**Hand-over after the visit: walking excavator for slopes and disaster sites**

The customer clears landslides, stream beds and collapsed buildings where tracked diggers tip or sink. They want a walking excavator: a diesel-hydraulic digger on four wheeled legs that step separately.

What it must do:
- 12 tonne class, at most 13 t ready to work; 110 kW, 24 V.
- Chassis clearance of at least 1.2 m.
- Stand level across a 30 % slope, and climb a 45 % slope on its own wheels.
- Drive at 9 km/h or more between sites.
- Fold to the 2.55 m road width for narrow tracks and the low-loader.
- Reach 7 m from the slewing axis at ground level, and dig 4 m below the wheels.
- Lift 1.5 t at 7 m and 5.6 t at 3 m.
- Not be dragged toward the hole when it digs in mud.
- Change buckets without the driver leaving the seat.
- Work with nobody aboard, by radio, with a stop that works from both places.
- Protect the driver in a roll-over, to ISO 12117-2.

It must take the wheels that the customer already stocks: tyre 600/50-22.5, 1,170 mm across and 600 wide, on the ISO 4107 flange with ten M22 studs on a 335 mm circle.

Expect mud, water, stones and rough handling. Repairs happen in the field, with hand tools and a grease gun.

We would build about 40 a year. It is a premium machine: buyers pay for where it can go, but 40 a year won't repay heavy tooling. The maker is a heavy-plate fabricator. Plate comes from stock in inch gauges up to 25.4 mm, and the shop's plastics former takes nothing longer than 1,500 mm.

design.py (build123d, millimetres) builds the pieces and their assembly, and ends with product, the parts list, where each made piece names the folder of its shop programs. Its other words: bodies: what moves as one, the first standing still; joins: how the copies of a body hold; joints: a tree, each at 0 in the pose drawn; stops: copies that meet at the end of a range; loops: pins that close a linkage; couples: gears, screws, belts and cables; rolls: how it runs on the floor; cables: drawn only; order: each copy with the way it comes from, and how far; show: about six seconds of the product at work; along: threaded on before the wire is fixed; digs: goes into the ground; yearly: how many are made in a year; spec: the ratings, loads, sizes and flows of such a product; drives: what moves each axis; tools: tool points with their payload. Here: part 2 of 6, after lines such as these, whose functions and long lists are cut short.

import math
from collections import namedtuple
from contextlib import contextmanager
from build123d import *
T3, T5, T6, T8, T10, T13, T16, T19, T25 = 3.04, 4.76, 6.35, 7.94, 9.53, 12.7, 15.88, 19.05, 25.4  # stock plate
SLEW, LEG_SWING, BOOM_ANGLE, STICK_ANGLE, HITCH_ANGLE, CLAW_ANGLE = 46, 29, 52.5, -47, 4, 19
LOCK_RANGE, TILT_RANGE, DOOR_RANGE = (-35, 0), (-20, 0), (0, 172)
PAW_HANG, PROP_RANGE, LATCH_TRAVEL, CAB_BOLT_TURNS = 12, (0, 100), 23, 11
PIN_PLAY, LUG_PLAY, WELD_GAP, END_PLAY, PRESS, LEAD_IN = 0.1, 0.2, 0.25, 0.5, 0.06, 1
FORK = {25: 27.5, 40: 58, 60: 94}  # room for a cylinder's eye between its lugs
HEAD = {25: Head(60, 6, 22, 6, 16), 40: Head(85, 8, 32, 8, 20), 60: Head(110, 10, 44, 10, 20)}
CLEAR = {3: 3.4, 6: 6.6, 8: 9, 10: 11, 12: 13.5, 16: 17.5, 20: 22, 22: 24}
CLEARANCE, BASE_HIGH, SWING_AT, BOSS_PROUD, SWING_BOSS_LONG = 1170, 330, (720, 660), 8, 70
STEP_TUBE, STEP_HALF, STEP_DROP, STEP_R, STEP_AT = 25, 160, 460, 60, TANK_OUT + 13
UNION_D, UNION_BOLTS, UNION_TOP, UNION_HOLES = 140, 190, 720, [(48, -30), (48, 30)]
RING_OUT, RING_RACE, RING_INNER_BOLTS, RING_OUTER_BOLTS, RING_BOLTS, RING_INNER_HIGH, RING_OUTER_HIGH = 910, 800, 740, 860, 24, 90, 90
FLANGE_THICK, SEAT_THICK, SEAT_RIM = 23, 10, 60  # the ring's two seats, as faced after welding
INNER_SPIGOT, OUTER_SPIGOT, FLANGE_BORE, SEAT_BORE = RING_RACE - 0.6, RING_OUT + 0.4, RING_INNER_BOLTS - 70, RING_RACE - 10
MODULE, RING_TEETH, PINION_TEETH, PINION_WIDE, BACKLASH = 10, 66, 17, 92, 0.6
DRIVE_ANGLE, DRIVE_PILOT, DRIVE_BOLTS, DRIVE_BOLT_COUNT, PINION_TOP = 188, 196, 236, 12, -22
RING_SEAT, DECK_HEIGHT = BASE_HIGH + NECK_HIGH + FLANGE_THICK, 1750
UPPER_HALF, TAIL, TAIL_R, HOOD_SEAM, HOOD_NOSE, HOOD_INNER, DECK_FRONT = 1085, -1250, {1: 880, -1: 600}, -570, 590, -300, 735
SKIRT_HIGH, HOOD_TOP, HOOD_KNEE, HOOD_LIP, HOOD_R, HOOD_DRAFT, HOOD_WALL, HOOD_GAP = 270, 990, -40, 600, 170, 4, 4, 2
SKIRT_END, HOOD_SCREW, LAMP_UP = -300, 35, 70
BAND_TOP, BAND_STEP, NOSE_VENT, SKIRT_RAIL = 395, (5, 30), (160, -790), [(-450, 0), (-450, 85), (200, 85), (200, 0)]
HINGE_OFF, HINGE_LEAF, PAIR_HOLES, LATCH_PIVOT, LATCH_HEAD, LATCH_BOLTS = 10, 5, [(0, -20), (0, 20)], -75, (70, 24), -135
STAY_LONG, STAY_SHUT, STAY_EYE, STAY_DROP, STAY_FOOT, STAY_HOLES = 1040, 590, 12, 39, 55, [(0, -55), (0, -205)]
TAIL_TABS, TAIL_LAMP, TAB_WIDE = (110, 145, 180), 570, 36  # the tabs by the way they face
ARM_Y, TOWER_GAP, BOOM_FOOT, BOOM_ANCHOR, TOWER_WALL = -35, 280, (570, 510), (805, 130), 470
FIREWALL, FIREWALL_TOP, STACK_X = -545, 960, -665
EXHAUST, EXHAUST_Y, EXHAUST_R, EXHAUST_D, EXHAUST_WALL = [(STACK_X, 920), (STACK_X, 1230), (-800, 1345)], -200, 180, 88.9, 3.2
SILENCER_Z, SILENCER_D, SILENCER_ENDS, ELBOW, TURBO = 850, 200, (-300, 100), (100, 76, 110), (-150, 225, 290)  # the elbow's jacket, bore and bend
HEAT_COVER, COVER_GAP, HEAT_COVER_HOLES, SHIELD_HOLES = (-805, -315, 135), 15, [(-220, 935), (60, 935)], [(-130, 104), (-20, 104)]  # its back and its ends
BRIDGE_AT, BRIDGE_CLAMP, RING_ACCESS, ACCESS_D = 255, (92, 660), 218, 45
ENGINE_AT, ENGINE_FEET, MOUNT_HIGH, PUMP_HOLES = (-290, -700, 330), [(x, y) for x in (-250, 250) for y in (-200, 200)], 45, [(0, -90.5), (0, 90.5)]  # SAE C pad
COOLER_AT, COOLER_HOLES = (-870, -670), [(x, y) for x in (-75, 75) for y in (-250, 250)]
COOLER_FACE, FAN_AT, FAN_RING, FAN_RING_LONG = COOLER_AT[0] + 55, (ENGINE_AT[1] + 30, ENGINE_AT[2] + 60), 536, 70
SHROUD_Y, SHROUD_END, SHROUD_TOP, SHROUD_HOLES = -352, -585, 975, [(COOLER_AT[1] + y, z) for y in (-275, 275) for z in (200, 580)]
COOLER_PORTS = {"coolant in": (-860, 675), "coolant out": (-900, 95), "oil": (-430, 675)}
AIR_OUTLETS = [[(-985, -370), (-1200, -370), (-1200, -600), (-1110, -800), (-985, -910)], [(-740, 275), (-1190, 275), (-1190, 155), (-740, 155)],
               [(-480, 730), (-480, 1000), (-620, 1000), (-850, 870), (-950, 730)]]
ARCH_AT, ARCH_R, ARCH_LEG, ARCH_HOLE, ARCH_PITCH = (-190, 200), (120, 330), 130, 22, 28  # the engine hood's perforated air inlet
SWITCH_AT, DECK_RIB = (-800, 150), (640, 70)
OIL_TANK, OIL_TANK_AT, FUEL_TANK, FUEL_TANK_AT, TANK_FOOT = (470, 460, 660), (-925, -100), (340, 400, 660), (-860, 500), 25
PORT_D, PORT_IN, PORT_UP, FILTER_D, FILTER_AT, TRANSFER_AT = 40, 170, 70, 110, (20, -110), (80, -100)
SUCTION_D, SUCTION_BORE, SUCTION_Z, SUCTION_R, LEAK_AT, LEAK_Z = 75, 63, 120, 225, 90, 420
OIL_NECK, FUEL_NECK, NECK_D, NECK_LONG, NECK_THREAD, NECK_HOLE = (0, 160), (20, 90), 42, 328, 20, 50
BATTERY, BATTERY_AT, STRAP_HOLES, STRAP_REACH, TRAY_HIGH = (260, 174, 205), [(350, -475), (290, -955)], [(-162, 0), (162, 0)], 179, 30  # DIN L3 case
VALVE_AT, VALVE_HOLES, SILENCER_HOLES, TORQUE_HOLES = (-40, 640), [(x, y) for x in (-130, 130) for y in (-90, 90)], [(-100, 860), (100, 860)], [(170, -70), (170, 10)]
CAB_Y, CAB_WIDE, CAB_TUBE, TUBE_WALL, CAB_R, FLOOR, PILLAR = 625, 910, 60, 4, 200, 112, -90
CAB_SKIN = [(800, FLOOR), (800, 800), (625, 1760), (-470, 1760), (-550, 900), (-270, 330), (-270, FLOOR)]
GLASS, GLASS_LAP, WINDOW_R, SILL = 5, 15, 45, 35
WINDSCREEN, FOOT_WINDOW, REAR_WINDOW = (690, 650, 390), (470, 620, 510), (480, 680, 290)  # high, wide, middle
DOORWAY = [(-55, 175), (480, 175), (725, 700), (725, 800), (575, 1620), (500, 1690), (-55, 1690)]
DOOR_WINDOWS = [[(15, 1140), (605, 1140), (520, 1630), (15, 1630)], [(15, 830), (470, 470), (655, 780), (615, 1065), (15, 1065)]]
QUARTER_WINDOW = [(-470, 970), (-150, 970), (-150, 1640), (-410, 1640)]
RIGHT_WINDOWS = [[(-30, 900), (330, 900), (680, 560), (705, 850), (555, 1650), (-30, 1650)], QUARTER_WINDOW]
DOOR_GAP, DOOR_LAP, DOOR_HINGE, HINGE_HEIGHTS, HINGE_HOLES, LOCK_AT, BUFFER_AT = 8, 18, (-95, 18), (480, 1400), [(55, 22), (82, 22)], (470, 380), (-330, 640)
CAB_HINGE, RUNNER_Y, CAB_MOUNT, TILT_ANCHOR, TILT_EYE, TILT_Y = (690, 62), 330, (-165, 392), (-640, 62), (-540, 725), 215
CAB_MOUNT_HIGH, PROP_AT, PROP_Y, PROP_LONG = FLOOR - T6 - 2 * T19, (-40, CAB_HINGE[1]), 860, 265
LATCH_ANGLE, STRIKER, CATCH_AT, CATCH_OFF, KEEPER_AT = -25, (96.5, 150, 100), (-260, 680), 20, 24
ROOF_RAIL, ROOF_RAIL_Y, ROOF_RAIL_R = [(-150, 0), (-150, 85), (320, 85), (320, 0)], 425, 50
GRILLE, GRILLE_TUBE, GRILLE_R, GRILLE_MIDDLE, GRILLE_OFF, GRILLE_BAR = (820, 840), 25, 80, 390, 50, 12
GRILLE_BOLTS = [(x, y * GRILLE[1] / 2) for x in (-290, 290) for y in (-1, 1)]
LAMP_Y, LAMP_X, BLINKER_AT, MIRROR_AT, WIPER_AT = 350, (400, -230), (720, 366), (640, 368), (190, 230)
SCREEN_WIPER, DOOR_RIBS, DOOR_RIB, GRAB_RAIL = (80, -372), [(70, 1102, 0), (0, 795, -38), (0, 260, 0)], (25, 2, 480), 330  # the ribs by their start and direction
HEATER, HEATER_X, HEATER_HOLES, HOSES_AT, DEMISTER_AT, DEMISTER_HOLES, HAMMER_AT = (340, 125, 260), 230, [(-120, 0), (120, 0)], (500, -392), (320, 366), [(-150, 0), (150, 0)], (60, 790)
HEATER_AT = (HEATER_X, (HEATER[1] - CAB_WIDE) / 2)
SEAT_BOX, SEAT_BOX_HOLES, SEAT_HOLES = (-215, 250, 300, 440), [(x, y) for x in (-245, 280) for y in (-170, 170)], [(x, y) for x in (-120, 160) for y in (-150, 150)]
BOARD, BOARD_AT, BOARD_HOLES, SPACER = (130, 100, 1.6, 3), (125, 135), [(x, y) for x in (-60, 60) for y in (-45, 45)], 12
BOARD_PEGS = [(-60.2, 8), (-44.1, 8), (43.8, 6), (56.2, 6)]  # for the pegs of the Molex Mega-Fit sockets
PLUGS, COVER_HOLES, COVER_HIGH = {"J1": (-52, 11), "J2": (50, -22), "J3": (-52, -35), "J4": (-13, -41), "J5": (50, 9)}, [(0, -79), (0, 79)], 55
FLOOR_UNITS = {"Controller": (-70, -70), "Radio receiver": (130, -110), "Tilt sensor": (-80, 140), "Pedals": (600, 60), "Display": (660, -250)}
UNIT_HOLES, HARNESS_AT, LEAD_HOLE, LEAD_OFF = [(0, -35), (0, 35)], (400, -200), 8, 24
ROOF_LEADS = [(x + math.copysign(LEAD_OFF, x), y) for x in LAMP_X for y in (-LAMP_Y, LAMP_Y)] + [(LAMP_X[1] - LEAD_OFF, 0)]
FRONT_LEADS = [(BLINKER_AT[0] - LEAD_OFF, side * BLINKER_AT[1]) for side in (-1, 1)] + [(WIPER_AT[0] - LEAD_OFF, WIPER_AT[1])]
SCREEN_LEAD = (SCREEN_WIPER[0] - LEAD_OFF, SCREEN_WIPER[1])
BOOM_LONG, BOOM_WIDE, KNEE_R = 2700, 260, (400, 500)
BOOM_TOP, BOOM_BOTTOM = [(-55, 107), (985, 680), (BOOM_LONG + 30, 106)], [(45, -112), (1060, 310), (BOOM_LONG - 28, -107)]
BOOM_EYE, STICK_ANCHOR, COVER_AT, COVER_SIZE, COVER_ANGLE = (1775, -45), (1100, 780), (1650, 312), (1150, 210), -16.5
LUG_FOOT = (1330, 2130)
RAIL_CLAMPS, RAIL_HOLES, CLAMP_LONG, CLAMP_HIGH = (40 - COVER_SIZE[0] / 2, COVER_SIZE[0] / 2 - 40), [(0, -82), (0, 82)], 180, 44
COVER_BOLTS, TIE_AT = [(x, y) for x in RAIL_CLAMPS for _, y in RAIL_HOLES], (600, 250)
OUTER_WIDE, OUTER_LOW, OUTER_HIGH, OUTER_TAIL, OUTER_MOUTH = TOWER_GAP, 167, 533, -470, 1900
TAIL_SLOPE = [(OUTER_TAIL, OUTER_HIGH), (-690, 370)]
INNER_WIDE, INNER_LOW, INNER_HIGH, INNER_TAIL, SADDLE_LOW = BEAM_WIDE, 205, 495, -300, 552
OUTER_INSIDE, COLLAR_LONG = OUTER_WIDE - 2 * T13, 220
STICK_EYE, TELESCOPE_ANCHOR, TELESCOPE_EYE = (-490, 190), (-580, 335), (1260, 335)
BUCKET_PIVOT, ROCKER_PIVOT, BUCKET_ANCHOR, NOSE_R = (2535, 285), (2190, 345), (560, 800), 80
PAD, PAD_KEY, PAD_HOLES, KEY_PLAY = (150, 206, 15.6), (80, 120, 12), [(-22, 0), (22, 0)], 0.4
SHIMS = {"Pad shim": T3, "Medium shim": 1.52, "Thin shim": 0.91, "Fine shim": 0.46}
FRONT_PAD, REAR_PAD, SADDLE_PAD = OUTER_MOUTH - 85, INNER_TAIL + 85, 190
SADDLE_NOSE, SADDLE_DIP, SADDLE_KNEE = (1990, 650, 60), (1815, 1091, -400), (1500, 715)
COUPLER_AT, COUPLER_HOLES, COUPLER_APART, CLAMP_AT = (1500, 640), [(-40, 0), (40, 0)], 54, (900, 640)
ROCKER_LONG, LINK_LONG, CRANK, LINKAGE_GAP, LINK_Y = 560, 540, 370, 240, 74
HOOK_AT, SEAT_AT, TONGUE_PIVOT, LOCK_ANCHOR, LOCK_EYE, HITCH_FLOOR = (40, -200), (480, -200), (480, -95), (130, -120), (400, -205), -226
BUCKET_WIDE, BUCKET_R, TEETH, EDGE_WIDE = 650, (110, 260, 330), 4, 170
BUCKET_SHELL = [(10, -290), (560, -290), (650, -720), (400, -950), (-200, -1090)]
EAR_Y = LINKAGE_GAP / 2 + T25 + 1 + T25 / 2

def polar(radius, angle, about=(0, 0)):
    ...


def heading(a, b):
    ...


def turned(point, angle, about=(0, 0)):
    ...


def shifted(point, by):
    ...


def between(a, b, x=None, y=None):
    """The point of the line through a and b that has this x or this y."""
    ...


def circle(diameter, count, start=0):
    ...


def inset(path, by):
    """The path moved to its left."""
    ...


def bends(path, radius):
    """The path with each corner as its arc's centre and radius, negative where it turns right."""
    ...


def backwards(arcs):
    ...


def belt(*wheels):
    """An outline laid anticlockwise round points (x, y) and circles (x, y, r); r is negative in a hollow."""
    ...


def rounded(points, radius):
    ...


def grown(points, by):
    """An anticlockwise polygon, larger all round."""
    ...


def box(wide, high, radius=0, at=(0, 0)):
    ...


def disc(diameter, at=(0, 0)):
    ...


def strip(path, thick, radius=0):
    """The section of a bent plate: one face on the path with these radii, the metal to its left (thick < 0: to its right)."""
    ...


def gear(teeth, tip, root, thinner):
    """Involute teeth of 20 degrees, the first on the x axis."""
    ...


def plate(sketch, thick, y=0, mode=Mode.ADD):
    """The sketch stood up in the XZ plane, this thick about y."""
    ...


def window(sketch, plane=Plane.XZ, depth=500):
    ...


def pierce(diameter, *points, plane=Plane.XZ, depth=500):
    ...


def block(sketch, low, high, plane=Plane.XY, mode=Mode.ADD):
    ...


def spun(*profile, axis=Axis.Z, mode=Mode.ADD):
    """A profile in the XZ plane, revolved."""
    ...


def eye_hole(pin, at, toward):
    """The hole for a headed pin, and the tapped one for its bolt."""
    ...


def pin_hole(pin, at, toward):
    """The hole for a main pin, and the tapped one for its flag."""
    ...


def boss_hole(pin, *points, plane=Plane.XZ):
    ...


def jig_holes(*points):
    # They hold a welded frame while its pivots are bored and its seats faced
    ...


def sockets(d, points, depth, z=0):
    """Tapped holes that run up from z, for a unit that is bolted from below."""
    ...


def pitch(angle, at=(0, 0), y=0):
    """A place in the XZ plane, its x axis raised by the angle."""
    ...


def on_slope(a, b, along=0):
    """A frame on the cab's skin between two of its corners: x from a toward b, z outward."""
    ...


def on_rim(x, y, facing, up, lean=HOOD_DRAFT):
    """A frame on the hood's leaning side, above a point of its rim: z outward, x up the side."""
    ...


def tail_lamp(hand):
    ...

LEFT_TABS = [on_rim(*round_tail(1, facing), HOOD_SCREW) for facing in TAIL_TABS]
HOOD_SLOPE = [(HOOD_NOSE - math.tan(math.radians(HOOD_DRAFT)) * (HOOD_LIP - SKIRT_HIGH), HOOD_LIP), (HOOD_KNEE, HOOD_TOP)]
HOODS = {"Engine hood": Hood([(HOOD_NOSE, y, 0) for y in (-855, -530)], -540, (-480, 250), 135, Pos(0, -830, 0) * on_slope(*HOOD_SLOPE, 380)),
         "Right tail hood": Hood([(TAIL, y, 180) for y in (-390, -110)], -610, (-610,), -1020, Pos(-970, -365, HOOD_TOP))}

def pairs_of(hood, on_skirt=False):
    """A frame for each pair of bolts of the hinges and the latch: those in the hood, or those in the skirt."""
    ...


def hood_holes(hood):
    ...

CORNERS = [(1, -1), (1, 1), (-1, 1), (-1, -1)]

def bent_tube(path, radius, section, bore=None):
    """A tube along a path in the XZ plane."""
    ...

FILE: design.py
# ================================================================ upper frame
DRIVE_AT = polar(MODULE * (RING_TEETH - PINION_TEETH) / 2, DRIVE_ANGLE)
DRIVE_HOLES, CAB_MOUNTS = circle(DRIVE_BOLTS, DRIVE_BOLT_COUNT, 15), [(CAB_MOUNT[0], side * CAB_MOUNT[1]) for side in (-1, 1)]
RING_START, ACCESS_AT = 5, polar(RING_INNER_BOLTS / 2, RING_ACCESS)  # the outer ring's first bolt, and the hole over the inner ring's
DECK_BOLTS = [p for p in circle(RING_OUTER_BOLTS, RING_BOLTS, RING_START) if abs(abs(p[1] - ARM_Y) - (TOWER_GAP + T19) / 2) > T19 + 6]  # none under a tower


def tank_holes(size, at=(0, 0)):
    return [shifted(at, (x * (size[0] / 2 + TANK_FOOT), y * (size[1] / 2 - 60))) for x, y in CORNERS]


def make_deck():
    side = UPPER_HALF - T10
    left, right = ((TAIL + radius, hand * (UPPER_HALF - radius), radius - T10) for hand, radius in TAIL_R.items())
    with BuildPart() as deck:
        plate(belt(right, (HOOD_NOSE - HOOD_R, HOOD_R - UPPER_HALF, HOOD_R - T10), (HOOD_NOSE - T10, HOOD_INNER), (DECK_FRONT, -230),
                   (DECK_FRONT, 1000), (CAB_MOUNT[0] + 150, 1000), (CAB_MOUNT[0] + 70, side), left), T19)
        pierce(CLEAR[20], *DECK_BOLTS)
        pierce(UNION_D + 20, (0, 0))
        pierce(ACCESS_D, ACCESS_AT)  # slewing brings each of the inner ring's screws under it, for the torque wrench
        pierce(DRIVE_PILOT + 0.3, DRIVE_AT)
        pierce(16, *(shifted(p, DRIVE_AT) for p in DRIVE_HOLES))
        pierce(12, *(shifted(p, ENGINE_AT) for p in ENGINE_FEET), *TORQUE_HOLES)
        pierce(12, *tank_holes(OIL_TANK, OIL_TANK_AT), *tank_holes(FUEL_TANK, FUEL_TANK_AT), *(shifted(p, COOLER_AT) for p in COOLER_HOLES))
        pierce(24, *(shifted(p, (0, CAB_Y)) for p in CAB_MOUNTS))
        pierce(8, *(shifted(p, at) for p in STRAP_HOLES for at in BATTERY_AT))
        for outlet in AIR_OUTLETS:
            window(rounded(outlet, 30))  # cooling air leaves downward
    return deck.part


def make_ring_seat():
    """The slewing ring's outer race is located in its faced recess."""
    with BuildPart() as seat:
        plate(disc(RING_OUT + SEAT_RIM), T13)
        plate(disc(OUTER_SPIGOT), T13, SEAT_THICK, Mode.SUBTRACT)
        pierce(SEAT_BORE, (0, 0))
        pierce(CLEAR[20], *DECK_BOLTS)
        jig_holes(*circle(RING_OUT + SEAT_RIM / 2, 4))
    return seat.part


def make_deck_rib():
    """Under the deck, from the towers out to the cab's hinges."""
    deep = DECK_RIB[1]
    with BuildPart() as rib:
        plate(belt((-230, 0), (-230, -20), (-130, -deep), (700, -deep), (980, -25), (980, 0)), T25)
    return rib.part


def make_tower():
    with BuildPart() as tower:
        plate(belt((FIREWALL + T10, T19), (DECK_FRONT - 10, T19), (*BOOM_FOOT, 125), (-150, 330), (FIREWALL + T10, 330)), T19)
        pin_hole(80, BOOM_FOOT, 200)
        window(box(260, 150, 60, (140, 185)))  # hoses
        jig_holes((-300, 180), (350, 180))
    return tower.part


def make_tower_wall():
    with BuildPart() as wall:
        plate(box(TOWER_GAP, 300, 0, (0, T19 + 150)), T19)
    return wall.part


def make_hose_bridge():
    """Between the towers and over them; it holds the boom's hoses close to the foot pin, so that their loop takes up the boom's swing."""
    inside, wing, top = TOWER_GAP / 2, BRIDGE_CLAMP[0] + CLAMP_LONG / 2 + 8, BRIDGE_CLAMP[1] + 25
    with BuildPart() as bridge:
        plate(belt((-inside, 400), (inside, 400), (inside, 520), (wing, 560), (wing - 10, top - 10, 10), (10 - wing, top - 10, 10), (-wing, 560), (-inside, 520)), T13)
        pierce(8, *((side * BRIDGE_CLAMP[0] + y, BRIDGE_CLAMP[1]) for side in (-1, 1) for _, y in RAIL_HOLES))
    return bridge.part


def make_boom_anchor():
    with BuildPart() as lug:
        plate(belt((TOWER_WALL + T19, T19), (DECK_FRONT - 10, T19), (*BOOM_ANCHOR, 82), (TOWER_WALL + T19, 300)), T25)
        eye_hole(60, BOOM_ANCHOR, 180)
        jig_holes((560, 90), (560, 220))
    return lug.part


def make_firewall():
    with BuildPart() as wall:
        plate(belt((HOOD_INNER + 5, T19), (160, T19), (130, FIREWALL_TOP - 30, 30), (HOOD_INNER + 35, FIREWALL_TOP - 30, 30)), T10)
        pierce(8, *HEAT_COVER_HOLES)
        pierce(12, *(shifted(p, VALVE_AT) for p in VALVE_HOLES))
        pierce(CLEAR[10], *(shifted(p, (ARM_Y, 0)) for p in SILENCER_HOLES))
        window(box(200, 90, 40, (ARM_Y, 420)))  # hoses
    return wall.part


def make_exhaust_pipe():
    return bent_tube(EXHAUST, EXHAUST_R, disc(EXHAUST_D), disc(EXHAUST_D - 2 * EXHAUST_WALL))


def make_silencer_cover():
    """Steel stands in for the hoods over the silencer; it carries the stack, and its slots let the heat out."""
    (back, right, left), front = HEAT_COVER, FIREWALL + T10
    with BuildPart() as cover:
        plate(strip([(front, 905), (front, HOOD_TOP - T5), (back + T5, HOOD_TOP - T5), (back + T5, 730)], -T5, 8), left - right, (left + right) / 2)
        pierce(EXHAUST_D + WELD_GAP, (STACK_X, EXHAUST_Y), plane=Plane.XY.offset(HOOD_TOP), depth=10)
        window(Sketch([box(170, 12, 5, (STACK_X, y)).face() for y in range(-110, 110, 30)]), Plane.XY.offset(HOOD_TOP), 10)
        pierce(CLEAR[8], *HEAT_COVER_HOLES, plane=Plane.YZ.offset(front), depth=10)
    return cover.part


def make_turbo_shield():
    """On the engine's head, between the turbocharger and the hood."""
    with BuildPart() as shield:
        block(strip([(90, HEAD_TOP), (TURBO[1] + 105, HEAD_TOP), (TURBO[1] + 105, 200)], T3, 8), TURBO[0] - 40, 40, Plane.YZ)
        pierce(CLEAR[8], *SHIELD_HOLES, plane=Plane.XY)
    return shield.part


def make_rear_skirt():
    with BuildPart() as skirt:
        block(strip([(SKIRT_END, UPPER_HALF), (TAIL, UPPER_HALF), (TAIL, -UPPER_HALF), (HOOD_SEAM, -UPPER_HALF)], T10, list(TAIL_R.values())), 0, SKIRT_HIGH)
        for frame in pairs_of(HOODS["Right tail hood"], True):
            pierce(8, *PAIR_HOLES, plane=Plane(frame), depth=20)
    return skirt.part


def make_side_skirt():
    with BuildPart() as skirt:
        block(strip([(HOOD_SEAM, -UPPER_HALF), (HOOD_NOSE, -UPPER_HALF), (HOOD_NOSE, HOOD_INNER)], T10, HOOD_R), 0, SKIRT_HIGH)
        louvres = [box(ARCH_R[1] - 12, 18, 8, (ARCH_AT[0] + side * (ARCH_R[1] / 2 + 6), z)).face() for side in (-1, 1) for z in range(45, 245, 28)]
        window(Sketch(louvres), Plane.XZ.offset(UPPER_HALF), 20)  # air inlet
        pierce(42, SWITCH_AT, plane=Plane.YZ.offset(HOOD_NOSE), depth=20)
        pierce(CLEAR[8], *(shifted(p, SWITCH_AT) for p in UNIT_HOLES), plane=Plane.YZ.offset(HOOD_NOSE), depth=20)
        for frame in pairs_of(HOODS["Engine hood"], True):
            pierce(8, *PAIR_HOLES, plane=Plane(frame), depth=20)
    return skirt.part


def make_side_cover():
    """Carries the hood's flank forward under the cab's raked back."""
    rake = inset(CAB_SKIN[4:6], -18)
    with BuildPart() as cover:
        plate(belt((HOOD_SEAM + HOOD_GAP, SKIRT_HIGH), (SKIRT_END, SKIRT_HIGH), between(*rake, x=SKIRT_END), between(*rake, y=830), (HOOD_SEAM + HOOD_GAP, 830)), T3)
    return cover.part


def make_hood_tab():
    with BuildPart() as tab:
        foot = (HOOD_WALL + T5) * math.tan(math.radians(HOOD_DRAFT)) - HOOD_SCREW
        plate(belt((foot, -TAB_WIDE / 2), (5, 0, TAB_WIDE / 2), (foot, TAB_WIDE / 2)), T5)
        pierce(8, (0, 0))
    return tab.part


def make_hood_plate():
    """Inside the hood, it backs a hinge or the latch's keeper."""
    with BuildPart() as backing:
        plate(box(44, 100, 8), T5)
        pierce(8, *PAIR_HOLES)
    return backing.part


def make_stay_bracket():
    """It spreads the gas spring's push across the hood's top."""
    with BuildPart() as bracket:
        block(strip([(STAY_EYE / 2 + T5, -STAY_DROP - 20), (STAY_EYE / 2 + T5, -HOOD_WALL), (STAY_HOLES[1][1] - 25, -HOOD_WALL)], T5, 6 + T5), -30, 30, Plane.YZ)
        pierce(8, (0, -STAY_DROP))
        pierce(8, *STAY_HOLES, plane=Plane.XY)
    return bracket.part


def make_stay_lug():
    with BuildPart() as lug:
        plate(belt((-28, T19 - STAY_FOOT), (28, T19 - STAY_FOOT), (0, 0, 16)), T10)
        pierce(8, (0, 0))
    return lug.part


def make_skirt_rail():
    return bent_tube(SKIRT_RAIL, ROOF_RAIL_R, disc(STEP_TUBE), disc(STEP_TUBE - 6))


def make_hinge_lug():
    """For the cab's hinges, its prop and the tilt cylinder's foot."""
    with BuildPart() as lug:
        plate(belt((-52, T19 - CAB_HINGE[1]), (40, T19 - CAB_HINGE[1]), (0, 0, 36)), T19)
        eye_hole(25, (0, 0), 180)
    return lug.part


def make_cab_prop():
    """It lies on the deck. Raised past upright onto its heel, it takes the tilted cab's floor on its tip."""
    drop, heel = PROP_AT[1] - T19, 54
    with BuildPart() as prop:
        plate(belt((0, 0, 34), (PROP_LONG, 25 - drop, 25), (40, 34), polar(heel, 180 + math.degrees(math.asin(drop / heel)) - PROP_RANGE[1])), T25)
        pierce(25, (0, 0))
    return prop.part


def make_fan_shroud():
    """It closes the hood round the cooler, and parts the engine bay's cold air from the tail's hot air."""
    edge = [(-1042, T19), (-1042, 280), (-1008, 820), (-955, 935), (-890, SHROUD_TOP)]
    face = Plane.YZ.offset(COOLER_FACE)
    with BuildPart() as shroud:
        block(strip([(SHROUD_END, SHROUD_Y), (COOLER_FACE, SHROUD_Y), (COOLER_FACE, edge[0][0])], T3, 6 + T3), T19, SHROUD_TOP)
        window(belt((-1100, T19), *edge, (edge[-1][0], 1000), (-1100, 1000)), face, 10)
        window(box(600, 24, 0, (COOLER_AT[1], T19)), face, 10)  # the cooler's foot
        pierce(FAN_RING - 2 * T3, FAN_AT, plane=face, depth=10)
        pierce(50, *COOLER_PORTS.values(), plane=face, depth=10)
        pierce(CLEAR[8], *SHROUD_HOLES, plane=face, depth=10)
        pierce(76, (FIREWALL - 115, 580))  # return oil
        window(box(2 * (SHROUD_END - STACK_X) + ELBOW[0] + 30, 2 * (SHROUD_TOP - SILENCER_Z) + ELBOW[0] + 30, 30, (SHROUD_END, SHROUD_TOP)))  # exhaust
        window(box(140, 480, 30, (SHROUD_END, T19)))  # suction and fuel hoses
    return shroud.part


def make_fan_ring():
    with BuildPart() as ring:
        block(disc(FAN_RING), 0, FAN_RING_LONG)
        pierce(FAN_RING - 2 * T3, (0, 0), plane=Plane.XY)
    return ring.part


def make_torque_arm():
    top, x = UNION_TOP + CLEARANCE - DECK_HEIGHT, TORQUE_HOLES[0][0]
    with BuildPart() as arm:
        plate(strip([(25, top), (x - 55, top), (x - 55, T19), (x + 25, T19)], T6, (13, 13 + T6)), 150, -15)
        pierce(CLEAR[12], *TORQUE_HOLES, plane=Plane.XY)
        pierce(CLEAR[8], *UNION_HOLES, plane=Plane.XY)
    return arm.part


def tank_floor(size):
    with BuildPart() as floor:
        plate(box(size[0] + 4 * TANK_FOOT, size[1] + 20, 15), T6)
        pierce(CLEAR[12], *tank_holes(size))
    return floor.part


def tank_half(size, ports=None):
    """Two of these angles make the tank's four sides. Its one port is the outlet's or the drain plug's, unless others are given: (diameter, y, z)."""
    x, y = size[0] / 2, size[1] / 2
    with BuildPart() as wall:
        block(strip([(T5 - x, -y), (x, -y), (x, y)], T5, 12 + T5), 0, size[2])
        for d, *at in ports or [(PORT_D, PORT_IN - y, PORT_UP)]:
            pierce(d + WELD_GAP, at, plane=Plane.YZ.offset(x), depth=10)
    return wall.part


def tank_lid(size, neck, inlet, inlet_at):
    with BuildPart() as lid:
        plate(box(size[0] + 14, size[1] + 14, 8), T5)
        pierce(NECK_D + WELD_GAP, neck)
        pierce(inlet + WELD_GAP, inlet_at)
    return lid.part


def make_oil_tank_floor():
    return tank_floor(OIL_TANK)


OIL_PORTS = {"Suction port": (SUCTION_D, PORT_IN - OIL_TANK[1] / 2, SUCTION_Z - T19 - T6), "Leak oil port": (PORT_D, LEAK_AT, LEAK_Z - T19 - T6)}


def make_oil_tank_front():
    return tank_half(OIL_TANK, OIL_PORTS.values())


def make_oil_tank_wall():
    return tank_half(OIL_TANK)


def make_oil_tank_lid():
    return tank_lid(OIL_TANK, OIL_NECK, FILTER_D, FILTER_AT)


def make_fuel_tank_floor():
    return tank_floor(FUEL_TANK)


def make_fuel_tank_wall():
    return tank_half(FUEL_TANK)


def make_fuel_tank_lid():
    return tank_lid(FUEL_TANK, FUEL_NECK, PORT_D, TRANSFER_AT)


def make_battery_tray():
    y = BATTERY[1] / 2 + 0.2 + T3
    with BuildPart() as tray:
        block(strip([(-y, TRAY_HIGH), (-y, 0), (y, 0), (y, TRAY_HIGH)], T3, 2 * T3), -STRAP_REACH, STRAP_REACH, Plane.YZ)
        pierce(CLEAR[8], *STRAP_HOLES, plane=Plane.XY)
    return tray.part


def make_battery_strap():
    x, high = BATTERY[0] / 2 + 1, BATTERY[2]
    with BuildPart() as strap:
        plate(strip([(-STRAP_REACH, 0), (-x, 0), (-x, high), (x, high), (x, 0), (STRAP_REACH, 0)], T3, (6 + T3, 6, 6, 6 + T3)), 50)
        pierce(CLEAR[8], *STRAP_HOLES, plane=Plane.XY)
    return strap.part


# ================================================================ hoods
def rear_form(hand, wall=0, below=0):
    """The round tail as a solid, this far inside the skin and reaching this far below the rim. It steps in above the lamps' band."""
    lean, (step, rise) = math.tan(math.radians(HOOD_DRAFT)), BAND_STEP
    side = inset([(more + lean * (z - SKIRT_HIGH), z) for more, z in ((0, SKIRT_HIGH), (0, BAND_TOP), (step, BAND_TOP + rise), (step, HOOD_TOP))], -wall)
    side = [between(*side[:2], y=SKIRT_HIGH - below), *side[1:3], between(*side[2:], y=HOOD_TOP - wall)]
    with BuildPart() as form:
        for low, high in zip(side, side[1:]):
            extrude(Plane.XY.offset(low[1]) * box(2 * (-TAIL - low[0]), 2 * (UPPER_HALF - low[0]), TAIL_R[hand] - low[0]), high[1] - low[1], taper=90 - heading(low, high))
        fillet(form.edges().group_by(Axis.Z)[-1], HOOD_R - wall)
    return form.part


def side_form(wall=0, below=0):
    """The engine hood as a solid: it falls toward its nose."""
    low, profile = SKIRT_HIGH - below, inset([(HOOD_NOSE, SKIRT_HIGH), *HOOD_SLOPE, (TAIL, HOOD_TOP)], wall)
    with BuildPart() as form:
        plate(belt(between(*profile[:2], y=low), *profile[1:], (TAIL, low)), 4 * UPPER_HALF)
        for y, facing in ((-UPPER_HALF, -90), (HOOD_INNER, 90)):
            split(bisect_by=Plane(on_rim(0, y, facing, 0)).offset(-wall), keep=Keep.BOTTOM)
        fillet([e for e in form.edges() if e.center().Z > low + 1 and e.center().X > TAIL + 1], HOOD_R - wall)
    return form.part


ARCH = on_rim(ARCH_AT[0], -UPPER_HALF, -90, ARCH_AT[1])
ARCH_HOLES = [(up, along) for row in range(-6, 15) for k in range(-13, 13) for up, along in [(row * ARCH_PITCH * math.sin(math.pi / 3), (k + row % 2 / 2) * ARCH_PITCH)]
              if up > -ARCH_LEG and ARCH_R[0] + ARCH_HOLE / 2 < math.hypot(max(up, 0), along) < ARCH_R[1] - ARCH_HOLE / 4]
FILLERS, LID_TOP = [shifted(OIL_NECK, OIL_TANK_AT), shifted(FUEL_NECK, FUEL_TANK_AT)], T19 + T6 + OIL_TANK[2] + T5
NOSE = on_rim(HOOD_NOSE, NOSE_VENT[1], 0, NOSE_VENT[0])
NOSE_HOLES = [(row * ARCH_PITCH * math.sin(math.pi / 3), (k + row % 2 / 2) * ARCH_PITCH) for row in range(-2, 3) for k in range(-3, 4 - row % 2)]
NOTCH = (HEAT_COVER[0] - COVER_GAP, {-1: HEAT_COVER[1] - COVER_GAP, 1: HEAT_COVER[2] + COVER_GAP}, 20)  # round the silencer's cover: its back, its ends and its corners


def make_engine_hood():
    with BuildPart() as hood:
        add(side_form())
        add(side_form(HOOD_WALL, 10), mode=Mode.SUBTRACT)
        split(bisect_by=Plane.YZ.offset(HOOD_SEAM + HOOD_GAP))
        split(bisect_by=Plane.XY.offset(SKIRT_HIGH + HOOD_GAP))
        for place in hood_holes(HOODS["Engine hood"]):
            pierce(CLEAR[8], (0, 0), plane=Plane(place), depth=10)
        pierce(ARCH_HOLE, *ARCH_HOLES, plane=Plane(ARCH), depth=10)
        pierce(ARCH_HOLE, *NOSE_HOLES, plane=Plane(NOSE), depth=10)
    return hood.part


def tail_hood_holes(hand):
    return [*(LEFT_TABS if hand > 0 else hood_holes(HOODS["Right tail hood"])), tail_lamp(hand), tail_lamp(hand) * Pos(LEAD_OFF, 0, 0)]


def tail_hood(hand):
    # The tail is two halves, as the former takes 1500 at most
    with BuildPart() as hood:
        add(rear_form(hand))
        add(rear_form(hand, HOOD_WALL, 10), mode=Mode.SUBTRACT)
        split(bisect_by=Plane.YZ.offset(HOOD_SEAM - HOOD_GAP), keep=Keep.BOTTOM)
        split(bisect_by=Plane((0, hand * HOOD_GAP, 0), z_dir=(0, hand, 0)))
        split(bisect_by=Plane.XY.offset(SKIRT_HIGH + HOOD_GAP))
        for place in tail_hood_holes(hand):
            pierce(CLEAR[8], (0, 0), plane=Plane(place), depth=10)
        window(box(-2 * NOTCH[0], 2 * abs(NOTCH[1][hand]), NOTCH[2]), Plane.XY.offset(HOOD_TOP), 10)
        if hand > 0:
            pierce(NECK_HOLE, *FILLERS, plane=Plane.XY.offset(HOOD_TOP), depth=10)
    return hood.part


def make_left_tail_hood():
    return tail_hood(1)


def make_right_tail_hood():
    return tail_hood(-1)


# ================================================================ cab
HOOP = inset(CAB_SKIN, CAB_TUBE / 2)
SKIN_R = [CAB_R + CAB_TUBE / 2] * 4 + [CAB_R - CAB_TUBE / 2]
ROOF_FROM, ROOF_TO = between(*CAB_SKIN[1:3], y=1555), between(*CAB_SKIN[3:5], y=1535)
FRONT_LOW, FRONT_HIGH = on_slope((CAB_SKIN[0][0], 0), CAB_SKIN[1]) * Pos(0, 0, T3), on_slope(*CAB_SKIN[1:3]) * Pos(0, 0, T3)
BACK_HIGH = on_slope(ROOF_TO, CAB_SKIN[4]) * Pos(0, 0, T3)
RAIL_LONG, PILLAR_LONG, CAB_SIDE = CAB_WIDE - 2 * CAB_TUBE, CAB_SKIN[2][1] - CAB_TUBE - FLOOR, CAB_WIDE / 2 + T3
TUBE_SECTION, TUBE_BORE = (CAB_TUBE, CAB_TUBE, 2 * TUBE_WALL), (CAB_TUBE - 2 * TUBE_WALL, CAB_TUBE - 2 * TUBE_WALL, TUBE_WALL)


def opening(size, lap=0):
    return box(size[0] + 2 * lap, size[1] + 2 * lap, WINDOW_R + lap, (size[2], 0))


def cab_tube(length):
    with BuildPart() as tube:
        block(box(*TUBE_SECTION), 0, length)
        block(box(*TUBE_BORE), 0, length, mode=Mode.SUBTRACT)
    return tube.part


def make_cab_hoop():
    return bent_tube(HOOP, CAB_R, box(*TUBE_SECTION), box(*TUBE_BORE))


def make_cab_rail():
    return cab_tube(RAIL_LONG)


def make_cab_pillar():
    return cab_tube(PILLAR_LONG)


def make_cab_floor():
    front, back = CAB_SKIN[0][0], CAB_SKIN[-1][0]
    with BuildPart() as floor:
        plate(box(front - back, CAB_WIDE, 0, ((front + back) / 2, 0)), T6)
        pierce(10, *SEAT_BOX_HOLES)
        pierce(CLEAR[8], *(shifted(p, at) for p in UNIT_HOLES for at in FLOOR_UNITS.values()))
        pierce(3, *(shifted(p, BOARD_AT) for p in BOARD_HOLES))
        pierce(8, *(shifted(p, BOARD_AT) for p in COVER_HOLES))
        pierce(CLEAR[8], *(shifted(p, HEATER_AT) for p in HEATER_HOLES))
        pierce(CLEAR[20], *CAB_MOUNTS)
        pierce(70, HARNESS_AT, HOSES_AT)
    return floor.part


def make_cab_foot():
    """Under the pillar and the hoop's rear leg; the cab is bolted down through it."""
    inner, outer = RUNNER_Y + T25 / 2 - CAB_MOUNT[1], CAB_WIDE / 2 - CAB_MOUNT[1]
    with BuildPart() as foot_plate:
        plate(box(2 * (CAB_MOUNT[0] - CAB_SKIN[-1][0]), outer - inner, 0, (0, (inner + outer) / 2)), T19)
        pierce(CLEAR[20], (0, 0))
    return foot_plate.part


def make_cab_runner():
    top, back = FLOOR - T6, CAB_SKIN[-1][0] + 20
    with BuildPart() as runner:
        plate(belt((back, T19 + MOUNT_HIGH), (CAB_HINGE[0] - 150, T19 + MOUNT_HIGH), (*CAB_HINGE, 34), (CAB_HINGE[0] + 60, top), (back, top)), T25)
        pierce(25, CAB_HINGE)
    return runner.part


def make_cab_front():
    with BuildPart() as front:
        plate(strip([(CAB_SKIN[0][0], SILL), CAB_SKIN[1], ROOF_FROM], -T3, SKIN_R), CAB_WIDE)
        window(opening(FOOT_WINDOW), Plane(FRONT_LOW), 10)
        window(opening(WINDSCREEN), Plane(FRONT_HIGH), 10)
        pierce(CLEAR[8], *((BLINKER_AT[0], side * BLINKER_AT[1]) for side in (-1, 1)), WIPER_AT, plane=Plane(FRONT_LOW), depth=10)
        pierce(CLEAR[8], (MIRROR_AT[0], -MIRROR_AT[1]), SCREEN_WIPER, *(shifted(p, DEMISTER_AT) for p in DEMISTER_HOLES), plane=Plane(FRONT_HIGH), depth=10)
        pierce(LEAD_HOLE, SCREEN_LEAD, plane=Plane(FRONT_HIGH), depth=10)
        pierce(LEAD_HOLE, *FRONT_LEADS, plane=Plane(FRONT_LOW), depth=10)
    return front.part


def make_cab_roof():
    with BuildPart() as roof:
        plate(strip([ROOF_FROM, *CAB_SKIN[2:4], ROOF_TO], -T3, SKIN_R), CAB_WIDE)
        pierce(CLEAR[8], *((x, side * LAMP_Y) for x in LAMP_X for side in (-1, 1)), (LAMP_X[1], 0), plane=Plane.XY, depth=2000)
        pierce(LEAD_HOLE, *ROOF_LEADS, plane=Plane.XY, depth=2000)
    return roof.part


def make_cab_back():
    with BuildPart() as back:
        plate(strip([ROOF_TO, *CAB_SKIN[4:6], (CAB_SKIN[6][0], FLOOR - T6)], -T3, SKIN_R[3:]), CAB_WIDE)
        window(opening(REAR_WINDOW), Plane(BACK_HIGH), 10)
    return back.part


def cab_outline(low):
    return belt(*bends([(CAB_SKIN[0][0], low), *CAB_SKIN[1:6], (CAB_SKIN[6][0], low)], SKIN_R))


def make_cab_left_wall():
    with BuildPart() as wall:
        plate(cab_outline(SILL), T3)
        window(rounded(DOORWAY, WINDOW_R))
        window(rounded(QUARTER_WINDOW, WINDOW_R))
        pierce(CLEAR[8], BUFFER_AT, *(shifted(p[::-1], CATCH_AT) for p in UNIT_HOLES))
        window(box(16, LATCH_TRAVEL + 18, 7, shifted(CATCH_AT, (0, LATCH_TRAVEL / 2))))  # the catch's knob
    return wall.part


def make_cab_right_wall():
    with BuildPart() as wall:
        plate(cab_outline(FLOOR - T6), T3)
        for points in RIGHT_WINDOWS:
            window(rounded(points, WINDOW_R))
        window(Sketch([box(220, 14, 6, (HEATER_X, FLOOR + z)).face() for z in range(60, 220, 28)]))  # the heater's fresh air
        pierce(CLEAR[8], HAMMER_AT)
    return wall.part


def make_door():
    with BuildPart() as door:
        plate(rounded(grown(DOORWAY, DOOR_LAP), WINDOW_R + DOOR_LAP), T6)
        for points in DOOR_WINDOWS:
            window(rounded(points, WINDOW_R))
        pierce(CLEAR[8], *((DOOR_HINGE[0] + x, z + dz) for z in HINGE_HEIGHTS for x, dz in HINGE_HOLES), *(shifted(turned(p, LATCH_ANGLE), LOCK_AT) for p in UNIT_HOLES))
        pierce(18, LOCK_AT)  # the handle's spindle
    return door.part


def make_door_rib():
    size, wall, long = DOOR_RIB
    with BuildPart() as rib:
        block(box(size, size, 2 * wall), 0, long)
        block(box(size - 2 * wall, size - 2 * wall, wall), 0, long, mode=Mode.SUBTRACT)
    return rib.part


def make_door_striker():
    near, far, wide = STRIKER
    with BuildPart() as striker:
        plate(box(far - near, wide, 6, ((near + far) / 2, 0)), T6)
    return striker.part


def make_door_keeper():
    """The catch on the cab's wall drops into it when the door is swung right back."""
    x, y = turned((CATCH_AT[0], CATCH_OFF), -DOOR_RANGE[1], DOOR_HINGE)
    with BuildPart() as keeper:
        plate(belt((x - 30, DOOR_GAP + T6), (x + 30, DOOR_GAP + T6), (x, y, 15)), T6)
        pierce(15, (x, y))
    return keeper.part


def make_roof_rail():
    return bent_tube(ROOF_RAIL, ROOF_RAIL_R, disc(STEP_TUBE), disc(STEP_TUBE - 6))

def make_tilt_lug():
    rake = inset(CAB_SKIN[4:6], -T3)
    with BuildPart() as lug:
        plate(belt((*TILT_EYE, 36), between(*rake, y=690), between(*rake, y=815)), T19)
        eye_hole(25, TILT_EYE, 30)
    return lug.part


def make_seat_box():
    back, front, high, wide = SEAT_BOX
    with BuildPart() as stand:
        plate(strip([(back - 50, 0), (back, 0), (back, high - T5), (front, high - T5), (front, 0), (front + 50, 0)], T5, (8 + T5, 8, 8, 8 + T5)), wide)
        pierce(CLEAR[10], *SEAT_BOX_HOLES, *SEAT_HOLES, plane=Plane.XY)
    return stand.part


def make_seat_brace():
    """One on each side stiffens the seat box fore and aft."""
    back, top = SEAT_BOX[0], SEAT_BOX[2] - T5
    with BuildPart() as brace:
        plate(belt((back, 25), (40, top), (-40, top), (back, 110)), T5)
    return brace.part


GRILLE_PATH = [(-GRILLE[0] / 2, 0.5), *((x * GRILLE[0] / 2, y * GRILLE[1] / 2) for x, y in ((-1, 1), (1, 1), (1, -1), (-1, -1))), (-GRILLE[0] / 2, -0.5)]


def make_guard_frame():
    with BuildPart() as frame:
        add(bent_tube(GRILLE_PATH, GRILLE_R, box(GRILLE_TUBE, GRILLE_TUBE, 4), box(GRILLE_TUBE - 4, GRILLE_TUBE - 4, 2)))
        pierce(CLEAR[8], *GRILLE_BOLTS)
    return frame.part


def bar(diameter, length):
    with BuildPart() as part:
        block(disc(diameter), 0, length)
    return part.part


def make_guard_bar():
    return bar(GRILLE_BAR, GRILLE[1] + 20)


def make_guard_upright():
    return bar(GRILLE_BAR, GRILLE[0] - GRILLE_TUBE)


def make_guard_post():
    with BuildPart() as post:
        add(bar(GRILLE_TUBE, GRILLE_OFF))
        sockets(8, [(0, 0)], 24, GRILLE_OFF - 24)
    return post.part


def make_relay_board():
    with BuildPart() as board:
        block(box(*BOARD[:2], BOARD[3]), 0, BOARD[2])
        pierce(3.2, *BOARD_HOLES, plane=Plane.XY)
        pierce(3, *BOARD_PEGS, plane=Plane.XY)
    return board.part


# ================================================================ boom
def make_boom_side():
    with BuildPart() as side:
        plate(belt((0, 0, 118), *bends(BOOM_BOTTOM, KNEE_R[0]), (BOOM_LONG, 0, 108), *bends(BOOM_TOP[::-1], KNEE_R[1])), T13)
        boss_hole(80, (0, 0), (BOOM_LONG, 0))
        pierce(8, *(shifted(turned(p, COVER_ANGLE), COVER_AT) for p in COVER_BOLTS))
    return side.part


def make_boom_top():
    with BuildPart() as top:
        plate(strip(BOOM_TOP, -T13, KNEE_R[1]), BOOM_WIDE - 2 * T13)
    return top.part


def make_boom_bottom():
    """Thick, as it carries the cylinder's lugs across to the side walls, and the push round the knee."""
    with BuildPart() as bottom:
        plate(strip(BOOM_BOTTOM, T25, KNEE_R[0]), BOOM_WIDE - 2 * T13)
    return bottom.part


def make_boom_lug():
    seat = BOOM_BOTTOM[1:]
    with BuildPart() as lug:
        plate(belt(between(*seat, x=LUG_FOOT[0]), (*BOOM_EYE, 85), between(*seat, x=LUG_FOOT[1])), T25)
        eye_hole(60, BOOM_EYE, 0)
        jig_holes((1620, 60), (1900, 10))
    return lug.part


def make_stick_anchor():
    with BuildPart() as lug:
        plate(belt(*bends([between(*BOOM_TOP[:2], x=780), BOOM_TOP[1], between(*BOOM_TOP[1:], x=1650)], KNEE_R[1]), (*STICK_ANCHOR, 88)), T16)
        eye_hole(60, STICK_ANCHOR, 180)
        jig_holes((950, 700), (1300, 680))
    return lug.part


def make_hose_cover():
    """It lies on two hose clamps, under their bolts."""
    long, high = COVER_SIZE
    with BuildPart() as cover:
        block(strip([(high / 2 - T3, 1), (high / 2 - T3, CLAMP_HIGH), (T3 - high / 2, CLAMP_HIGH), (T3 - high / 2, 1)], -T3, 6), -long / 2, long / 2, Plane.YZ)
        pierce(CLEAR[8], *COVER_BOLTS, plane=Plane.XY)
    return cover.part


def make_boom_eye():
    with BuildPart() as eye:
        plate(belt((-36, 0), (36, 0), (0, 22, 26)), T13)
        pierce(26, (0, 24))
    return eye.part


# ================================================================ stick
TUBE_MIDDLE = (OUTER_LOW + OUTER_HIGH) / 2


def tail_holes(tapped):
    for pin, at, toward in ((80, STICK_EYE, 30), (60, TELESCOPE_ANCHOR, 40)):
        pin_hole(pin, at, toward) if tapped else pierce(pin + LUG_PLAY, at)
    jig_holes((-400, 400), (700, 230))


def make_outer_side():
    with BuildPart() as side:
        plate(belt((*STICK_EYE, 95), (-330, OUTER_LOW), (OUTER_MOUTH, OUTER_LOW), (OUTER_MOUTH, OUTER_HIGH), *TAIL_SLOPE, (-670, 270)), T13)
        tail_holes(False)
        pierce(CLEAR[12], *(shifted(p, (FRONT_PAD, TUBE_MIDDLE)) for p in PAD_HOLES))
    return side.part


def outer_flange(start):
    with BuildPart() as flange:
        plate(box(OUTER_MOUTH - start, OUTER_INSIDE, 0, ((OUTER_MOUTH + start) / 2, 0)), T19)
        pierce(CLEAR[12], *(shifted(p, (FRONT_PAD, 0)) for p in PAD_HOLES))
    return flange.part


def make_outer_top():
    return outer_flange(OUTER_TAIL)


def make_outer_bottom():
    return outer_flange(-330)


def make_outer_end():
    with BuildPart() as end:
        plate(box(250, OUTER_INSIDE, 0, (140, 0)), T6)
        window(box(100, 120, 30, (75, 0)))  # the telescope cylinder's hoses
    return end.part


COLLAR_AT = (OUTER_MOUTH - COLLAR_LONG / 2 - FRONT_PAD, 0)  # from the front pads' middle


def make_collar_plate():
    with BuildPart() as collar:
        plate(box(COLLAR_LONG, OUTER_WIDE, 0, COLLAR_AT), T13)
        pierce(30, *PAD_HOLES)  # the pad's bolt heads lie sunk, clear of the saddle
    return collar.part


def make_collar_side():
    with BuildPart() as collar:
        plate(box(COLLAR_LONG, OUTER_HIGH - OUTER_LOW + 2 * T13, 0, COLLAR_AT), T13)
        pierce(CLEAR[12], *PAD_HOLES)
    return collar.part


def make_stick_cheek():
    with BuildPart() as cheek:
        plate(belt((0, 0, 125), (480, -220, -400), (1000, 250, 40), (1000, 330, 40), (250, 470, 40), (-440, 450, 40), (*TELESCOPE_ANCHOR, 92), (*STICK_EYE, 110)), T19)
        pin_hole(80, (0, 0), 150)
        tail_holes(True)
        window(belt((-60, 330, 70), (480, 340, 22)))
    return cheek.part


NOSE_TOP = [(INNER_TAIL, INNER_HIGH), (2230, INNER_HIGH), polar(NOSE_R + 1, 66, BUCKET_PIVOT)]
NOSE_BEND, SLOT_END = 100, (OUTER_MOUTH + 15, (SADDLE_LOW + INNER_HIGH) / 2, (INNER_HIGH - SADDLE_LOW) / 2)


def make_inner_side():
    """The inner tube's side, and above a long slot the saddle that carries the bucket cylinder."""
    with BuildPart() as side:
        plate(belt((INNER_TAIL, INNER_LOW), (*BUCKET_PIVOT, NOSE_R), *bends([NOSE_TOP[2], NOSE_TOP[1], (2170, INNER_HIGH)], NOSE_BEND), SADDLE_NOSE, SADDLE_DIP, SADDLE_KNEE, (*BUCKET_ANCHOR, 75), (-240, 620, 30),
                   (-270, SADDLE_LOW), SLOT_END, (INNER_TAIL, INNER_HIGH)), T13)
        boss_hole(60, BUCKET_PIVOT, ROCKER_PIVOT)
        eye_hole(60, BUCKET_ANCHOR, -90)
        pierce(HEAD[60].d + 6, TELESCOPE_EYE)
        pierce(CLEAR[12], *(shifted(p, (REAR_PAD, TUBE_MIDDLE)) for p in PAD_HOLES))
        pierce(8, CLAMP_AT)
    return side.part


def make_saddle_cheek():
    """Doubles the saddle's side over its neck, and carries it round the slot's end into the tube."""
    with BuildPart() as cheek:
        plate(belt((1040, 640, 40), (1300, SADDLE_LOW), SLOT_END, (OUTER_MOUTH + 8, INNER_HIGH), (OUTER_MOUTH + 8, 450), (2130, 450), (2170, INNER_HIGH), SADDLE_NOSE, SADDLE_DIP, SADDLE_KNEE,
                   between(SADDLE_KNEE, polar(75, 80, BUCKET_ANCHOR), x=1300)), T13)
        pierce(10, *(shifted(p, COUPLER_AT) for p in COUPLER_HOLES))
    return cheek.part


def make_inner_top():
    with BuildPart() as top:
        plate(strip(NOSE_TOP, -T10, NOSE_BEND), INNER_WIDE - 2 * T13)
        pierce(CLEAR[12], *(shifted(p, (REAR_PAD, 0)) for p in PAD_HOLES), plane=Plane.XY)
    return top.part


def make_inner_bottom():
    with BuildPart() as bottom:
        plate(box(BUCKET_PIVOT[0] - INNER_TAIL, INNER_WIDE - 2 * T13, 0, ((BUCKET_PIVOT[0] + INNER_TAIL) / 2, 0)), T10)
        pierce(CLEAR[12], *(shifted(p, (REAR_PAD, 0)) for p in PAD_HOLES))
    return bottom.part


def make_telescope_lug():
    with BuildPart() as lug:
        plate(belt((TELESCOPE_EYE[0] - 90, INNER_LOW + T10), (TELESCOPE_EYE[0] + 220, INNER_LOW + T10), (*TELESCOPE_EYE, 70)), T25)
        eye_hole(60, TELESCOPE_EYE, 0)
        jig_holes((TELESCOPE_EYE[0] - 45, INNER_LOW + 45), (TELESCOPE_EYE[0] + 130, INNER_LOW + 45))
    return lug.part


def make_saddle_floor():
    with BuildPart() as floor:
        plate(box(2240, INNER_WIDE - 2 * T13, 0, (960, 0)), T16)
        pierce(30, *(shifted(p, (FRONT_PAD, 0)) for p in PAD_HOLES))  # a socket reaches the top pad's bolts
        pierce(CLEAR[12], *(shifted(p, (SADDLE_PAD, 0)) for p in PAD_HOLES))
    return floor.part


def make_saddle_cover():
    with BuildPart() as cover:
        plate(strip([(-170, 655), (380, 815)], -T5), INNER_WIDE - 2 * T13)
    return cover.part


def make_slide_pad():
    with BuildPart() as pad:
        block(box(*PAD[:2]), 0, PAD[2])
        window(box(*PAD_KEY), Plane.XY)
    return pad.part


def make_pad_key():
    """Bolted to the tube, it stands in the pad's window and takes the sliding friction."""
    with BuildPart() as key:
        plate(box(PAD_KEY[0] - KEY_PLAY, PAD_KEY[1] - KEY_PLAY, PAD_KEY[2]), T10)
        pierce(12, *PAD_HOLES)
    return key.part


def shim(name):
    """The pack under each pad sets the slide's play to the tubes as welded, and takes up wear, in steps of half a millimetre."""
    with BuildPart() as part:
        plate(box(*PAD[:2], 5), SHIMS[name])
        pierce(CLEAR[12], *PAD_HOLES)
    return part.part


def make_pad_shim():
    return shim("Pad shim")


def make_medium_shim():
    return shim("Medium shim")


def make_thin_shim():
    return shim("Thin shim")


def make_fine_shim():
    return shim("Fine shim")


# ================================================================ linkage, hitch and bucket
def make_rocker():
    with BuildPart() as rocker:
        plate(belt((0, 0, 60), (ROCKER_LONG / 2, -1500, -1458), (ROCKER_LONG, 0, 60), (ROCKER_LONG / 2, 1500, -1458)), T25)
        pin_hole(60, (0, 0), 0)
        pin_hole(60, (ROCKER_LONG, 0), 180)
        jig_holes((150, 0), (ROCKER_LONG - 150, 0))
    return rocker.part


def make_link_plate():
    with BuildPart() as link:
        plate(belt((0, 0, 78), (LINK_LONG / 2, -700, -655), (LINK_LONG, 0, 78), (LINK_LONG / 2, 700, -655)), T25)
        boss_hole(60, (0, 0), (LINK_LONG, 0))
    return link.part


def make_link_web():
    with BuildPart() as web:
        plate(box(220, 2 * LINK_Y - T25), T16)
    return web.part


def make_lifting_eye():
    with BuildPart() as eye:
        plate(belt((-95, 0), (95, 0), (20, 75, 58), (-20, 75, 58)), T25)
        window(box(90, 56, 27, (0, 75)))
    return eye.part


SLOT_R = 30.2


def make_hitch_side():
    with BuildPart() as side:
        plate(belt((0, 0, 85), (-25, HOOK_AT[1] + SLOT_R + 8), (0, HOOK_AT[1] + SLOT_R), (*HOOK_AT, -SLOT_R), (0, HOOK_AT[1] - SLOT_R), (0, -262), (60, -240, 36), (SEAT_AT[0] - SLOT_R - 15, -250),
                   (SEAT_AT[0] - SLOT_R - 2, -225), (*SEAT_AT, -SLOT_R), (SEAT_AT[0] + SLOT_R, -235), (590, -235), (590, -70), (CRANK, 0, 78)), T25)
        pin_hole(60, (0, 0), -15)
        pin_hole(60, (CRANK, 0), 195)
        pin_hole(60, TONGUE_PIVOT, -10)
        jig_holes((190, -170), (330, -170))
    return side.part


def make_hitch_floor():
    with BuildPart() as floor:
        plate(box(160, LINKAGE_GAP), T19)
    return floor.part


def make_lock_lug():
    with BuildPart() as lug:
        plate(belt((LOCK_ANCHOR[0] - 15, HITCH_FLOOR), (LOCK_ANCHOR[0] + 45, HITCH_FLOOR), (*LOCK_ANCHOR, 34)), T19)
        eye_hole(25, LOCK_ANCHOR, -90)
    return lug.part


def make_hitch_tongue():
    """It closes under the bucket's rear pin, right below its own pivot, so that no load can open it."""
    under = SEAT_AT[1] - SLOT_R
    with BuildPart() as tongue:
        plate(belt((*TONGUE_PIVOT, 72), (*LOCK_EYE, 36), (450, -245, 28), (508, -262), (508, under), (*SEAT_AT, -SLOT_R), (SEAT_AT[0] - SLOT_R, -178), (SEAT_AT[0] - 10, -167)), T19)
        boss_hole(60, TONGUE_PIVOT)
        eye_hole(25, LOCK_EYE, -50)
    return tongue.part


LIP_ANGLE, BUCKET_INSIDE = heading(*BUCKET_SHELL[-2:]), BUCKET_WIDE - 2 * T13
LIP, EDGE_LAND, EDGE_BEVEL = pitch(LIP_ANGLE, BUCKET_SHELL[-1]) * Rot(180, 0, 0), 3, 40  # x toward the teeth, z into the bucket


def make_bucket_shell():
    with BuildPart() as shell:
        plate(strip(BUCKET_SHELL, -T8, BUCKET_R), BUCKET_INSIDE)
    return shell.part


def make_bucket_side():
    rim = inset(BUCKET_SHELL, 8)
    tip = polar(EDGE_WIDE - 20, LIP_ANGLE, rim[-1])
    with BuildPart() as side:
        plate(belt(*backwards(bends([shifted(rim[0], (-10, 0)), *rim[1:-1], tip], [r + 8 for r in BUCKET_R])), (-55, -570), polar(45, LIP_ANGLE - 90, tip)), T13)
        pierce(36, (480, -390))  # lifting hole
    return side.part


def make_cutting_edge():
    rise = (T19 - EDGE_LAND) / 2
    heel = EDGE_WIDE - rise / math.tan(math.radians(EDGE_BEVEL))
    with BuildPart() as edge:
        plate(belt((0, 0), (heel, 0), (EDGE_WIDE, rise), (EDGE_WIDE, T19 - rise), (heel, T19), (0, T19)), BUCKET_INSIDE)
    return edge.part


def make_wear_strip():
    path = [between(*BUCKET_SHELL[1:3], y=-480), *BUCKET_SHELL[2:4], between(*BUCKET_SHELL[3:], x=-150)]
    with BuildPart() as wear:
        plate(strip(path, T8, BUCKET_R[1:]), 80)
    return wear.part


def make_bucket_beam():
    with BuildPart() as beam:
        block(box(100, 100, 12), 0, BUCKET_INSIDE)
        block(box(88, 88, 6), 0, BUCKET_INSIDE, mode=Mode.SUBTRACT)
    return beam.part


def make_bucket_ear():
    top = BUCKET_SHELL[0][1]
    with BuildPart() as ear:
        plate(belt((15, top), (468, top), (*SEAT_AT, 56), (260, 260, -440), (*HOOK_AT, 62)), T25)
        pierce(60 + LUG_PLAY, HOOK_AT, SEAT_AT)
    return ear.part


BUCKET_PIN_LONG = 2 * EAR_Y + T25 + 16


def make_bucket_pin():
    return bar(60, BUCKET_PIN_LONG)


# ================================================================ bought units
def bolt(d, length):
    """ISO 4017."""
    flats, high = {6: (10, 4), 8: (13, 5.3), 10: (16, 6.4), 12: (18, 7.5), 16: (24, 10), 20: (30, 12.5)}[d]
    with BuildPart() as part:
        block(belt(*circle(flats / math.cos(math.pi / 6), 6)), 0, high)
        block(disc(d), -length, 0)
    return part.part


def cap_screw(d, length):
    """ISO 4762."""
    head, key = {3: (5.5, 2.5), 10: (16, 8), 12: (18, 10), 16: (24, 14), 20: (30, 17)}[d]
    with BuildPart() as part:
        block(disc(head), 0, d)
        block(disc(d), -length, 0)
        block(belt(*circle(key / math.cos(math.pi / 6), 6)), 0.45 * d, d, mode=Mode.SUBTRACT)
    return part.part


def insides(ram):
    """Along a barrel from its pin: where the bore starts, where the gland starts, and where the barrel ends."""
    end = ram.closed - ram.nose
    return end - 0.75 * ram.bore - ram.stroke, end - 0.4 * ram.bore, end


def girth(ram):
    return ram.bore / 2 + max(6, round(0.09 * ram.bore))


def eye(pin, wide):
    plate(disc(2 * pin + 2), wide)
    pierce(pin, (0, 0))


def barrel(ram):
    """Along x from the foot's pin, with its holding valve and feed pipe on top."""
    (start, gland, end), outer, size = insides(ram), girth(ram), ram.bore / 100
    with BuildPart() as part:
        spun((0, 0), (start, 0), (start, ram.bore / 2), (gland, ram.bore / 2), (gland, ram.rod / 2 + 0.05), (end, ram.rod / 2 + 0.05), (end, outer), (end - 6, outer + 5 * size), (end - 80 * size, outer + 5 * size),
             (end - 90 * size, outer), (ram.neck + 5, outer), (ram.neck, outer - 5), (ram.neck, FORK[ram.pin] / 2 - 2), (0, FORK[ram.pin] / 2 - 2), axis=Axis.X)
        eye(ram.pin, ram.foot)
        block(box(70 * size, 70 * size, 5, (ram.neck + 45 * size, 0)), outer - 5, outer + 30 * size)
        if ram.bore > 50:
            block(disc(16, (0, outer + 12)), ram.neck + 70 * size, end - 40 * size, Plane.YZ)
            block(disc(28, (end - 40 * size, 0)), outer - 2, outer + 22)
    return part.part


def piston_rod(ram):
    """Along -x from its pin."""
    back = insides(ram)[0] - ram.closed
    front, (pin, fork) = back + 0.35 * ram.bore, ram.tip or (ram.pin, FORK[ram.pin])
    with BuildPart() as part:
        spun((back, 0), (0, 0), (0, ram.rod / 2), (front, ram.rod / 2), (front, ram.bore / 2 - 0.05), (back, ram.bore / 2 - 0.05), axis=Axis.X)
        eye(pin, fork - 2 * END_PLAY)
    return part.part


RING_RIB = (42, 62)


def make_slewing_ring_inner():
    race, radius = RING_RACE / 2, MODULE * RING_TEETH / 2
    with BuildPart() as ring:
        spun((radius - 0.8 * MODULE, 0), (race - 0.5, 0), (race - 0.5, RING_RIB[0]), (race + 10, RING_RIB[0]), (race + 10, RING_RIB[1]), (race - 0.5, RING_RIB[1]), (race - 0.5, RING_INNER_HIGH), (radius - 0.8 * MODULE, RING_INNER_HIGH))
        window(Rot(0, 0, DRIVE_ANGLE - 90 - SLEW) * gear(RING_TEETH, radius + 1.25 * MODULE, radius - 0.9 * MODULE, -BACKLASH / 2), Plane.XY)
        pierce(CLEAR[20], *circle(RING_INNER_BOLTS, RING_BOLTS), plane=Plane.XY)
    return ring.part
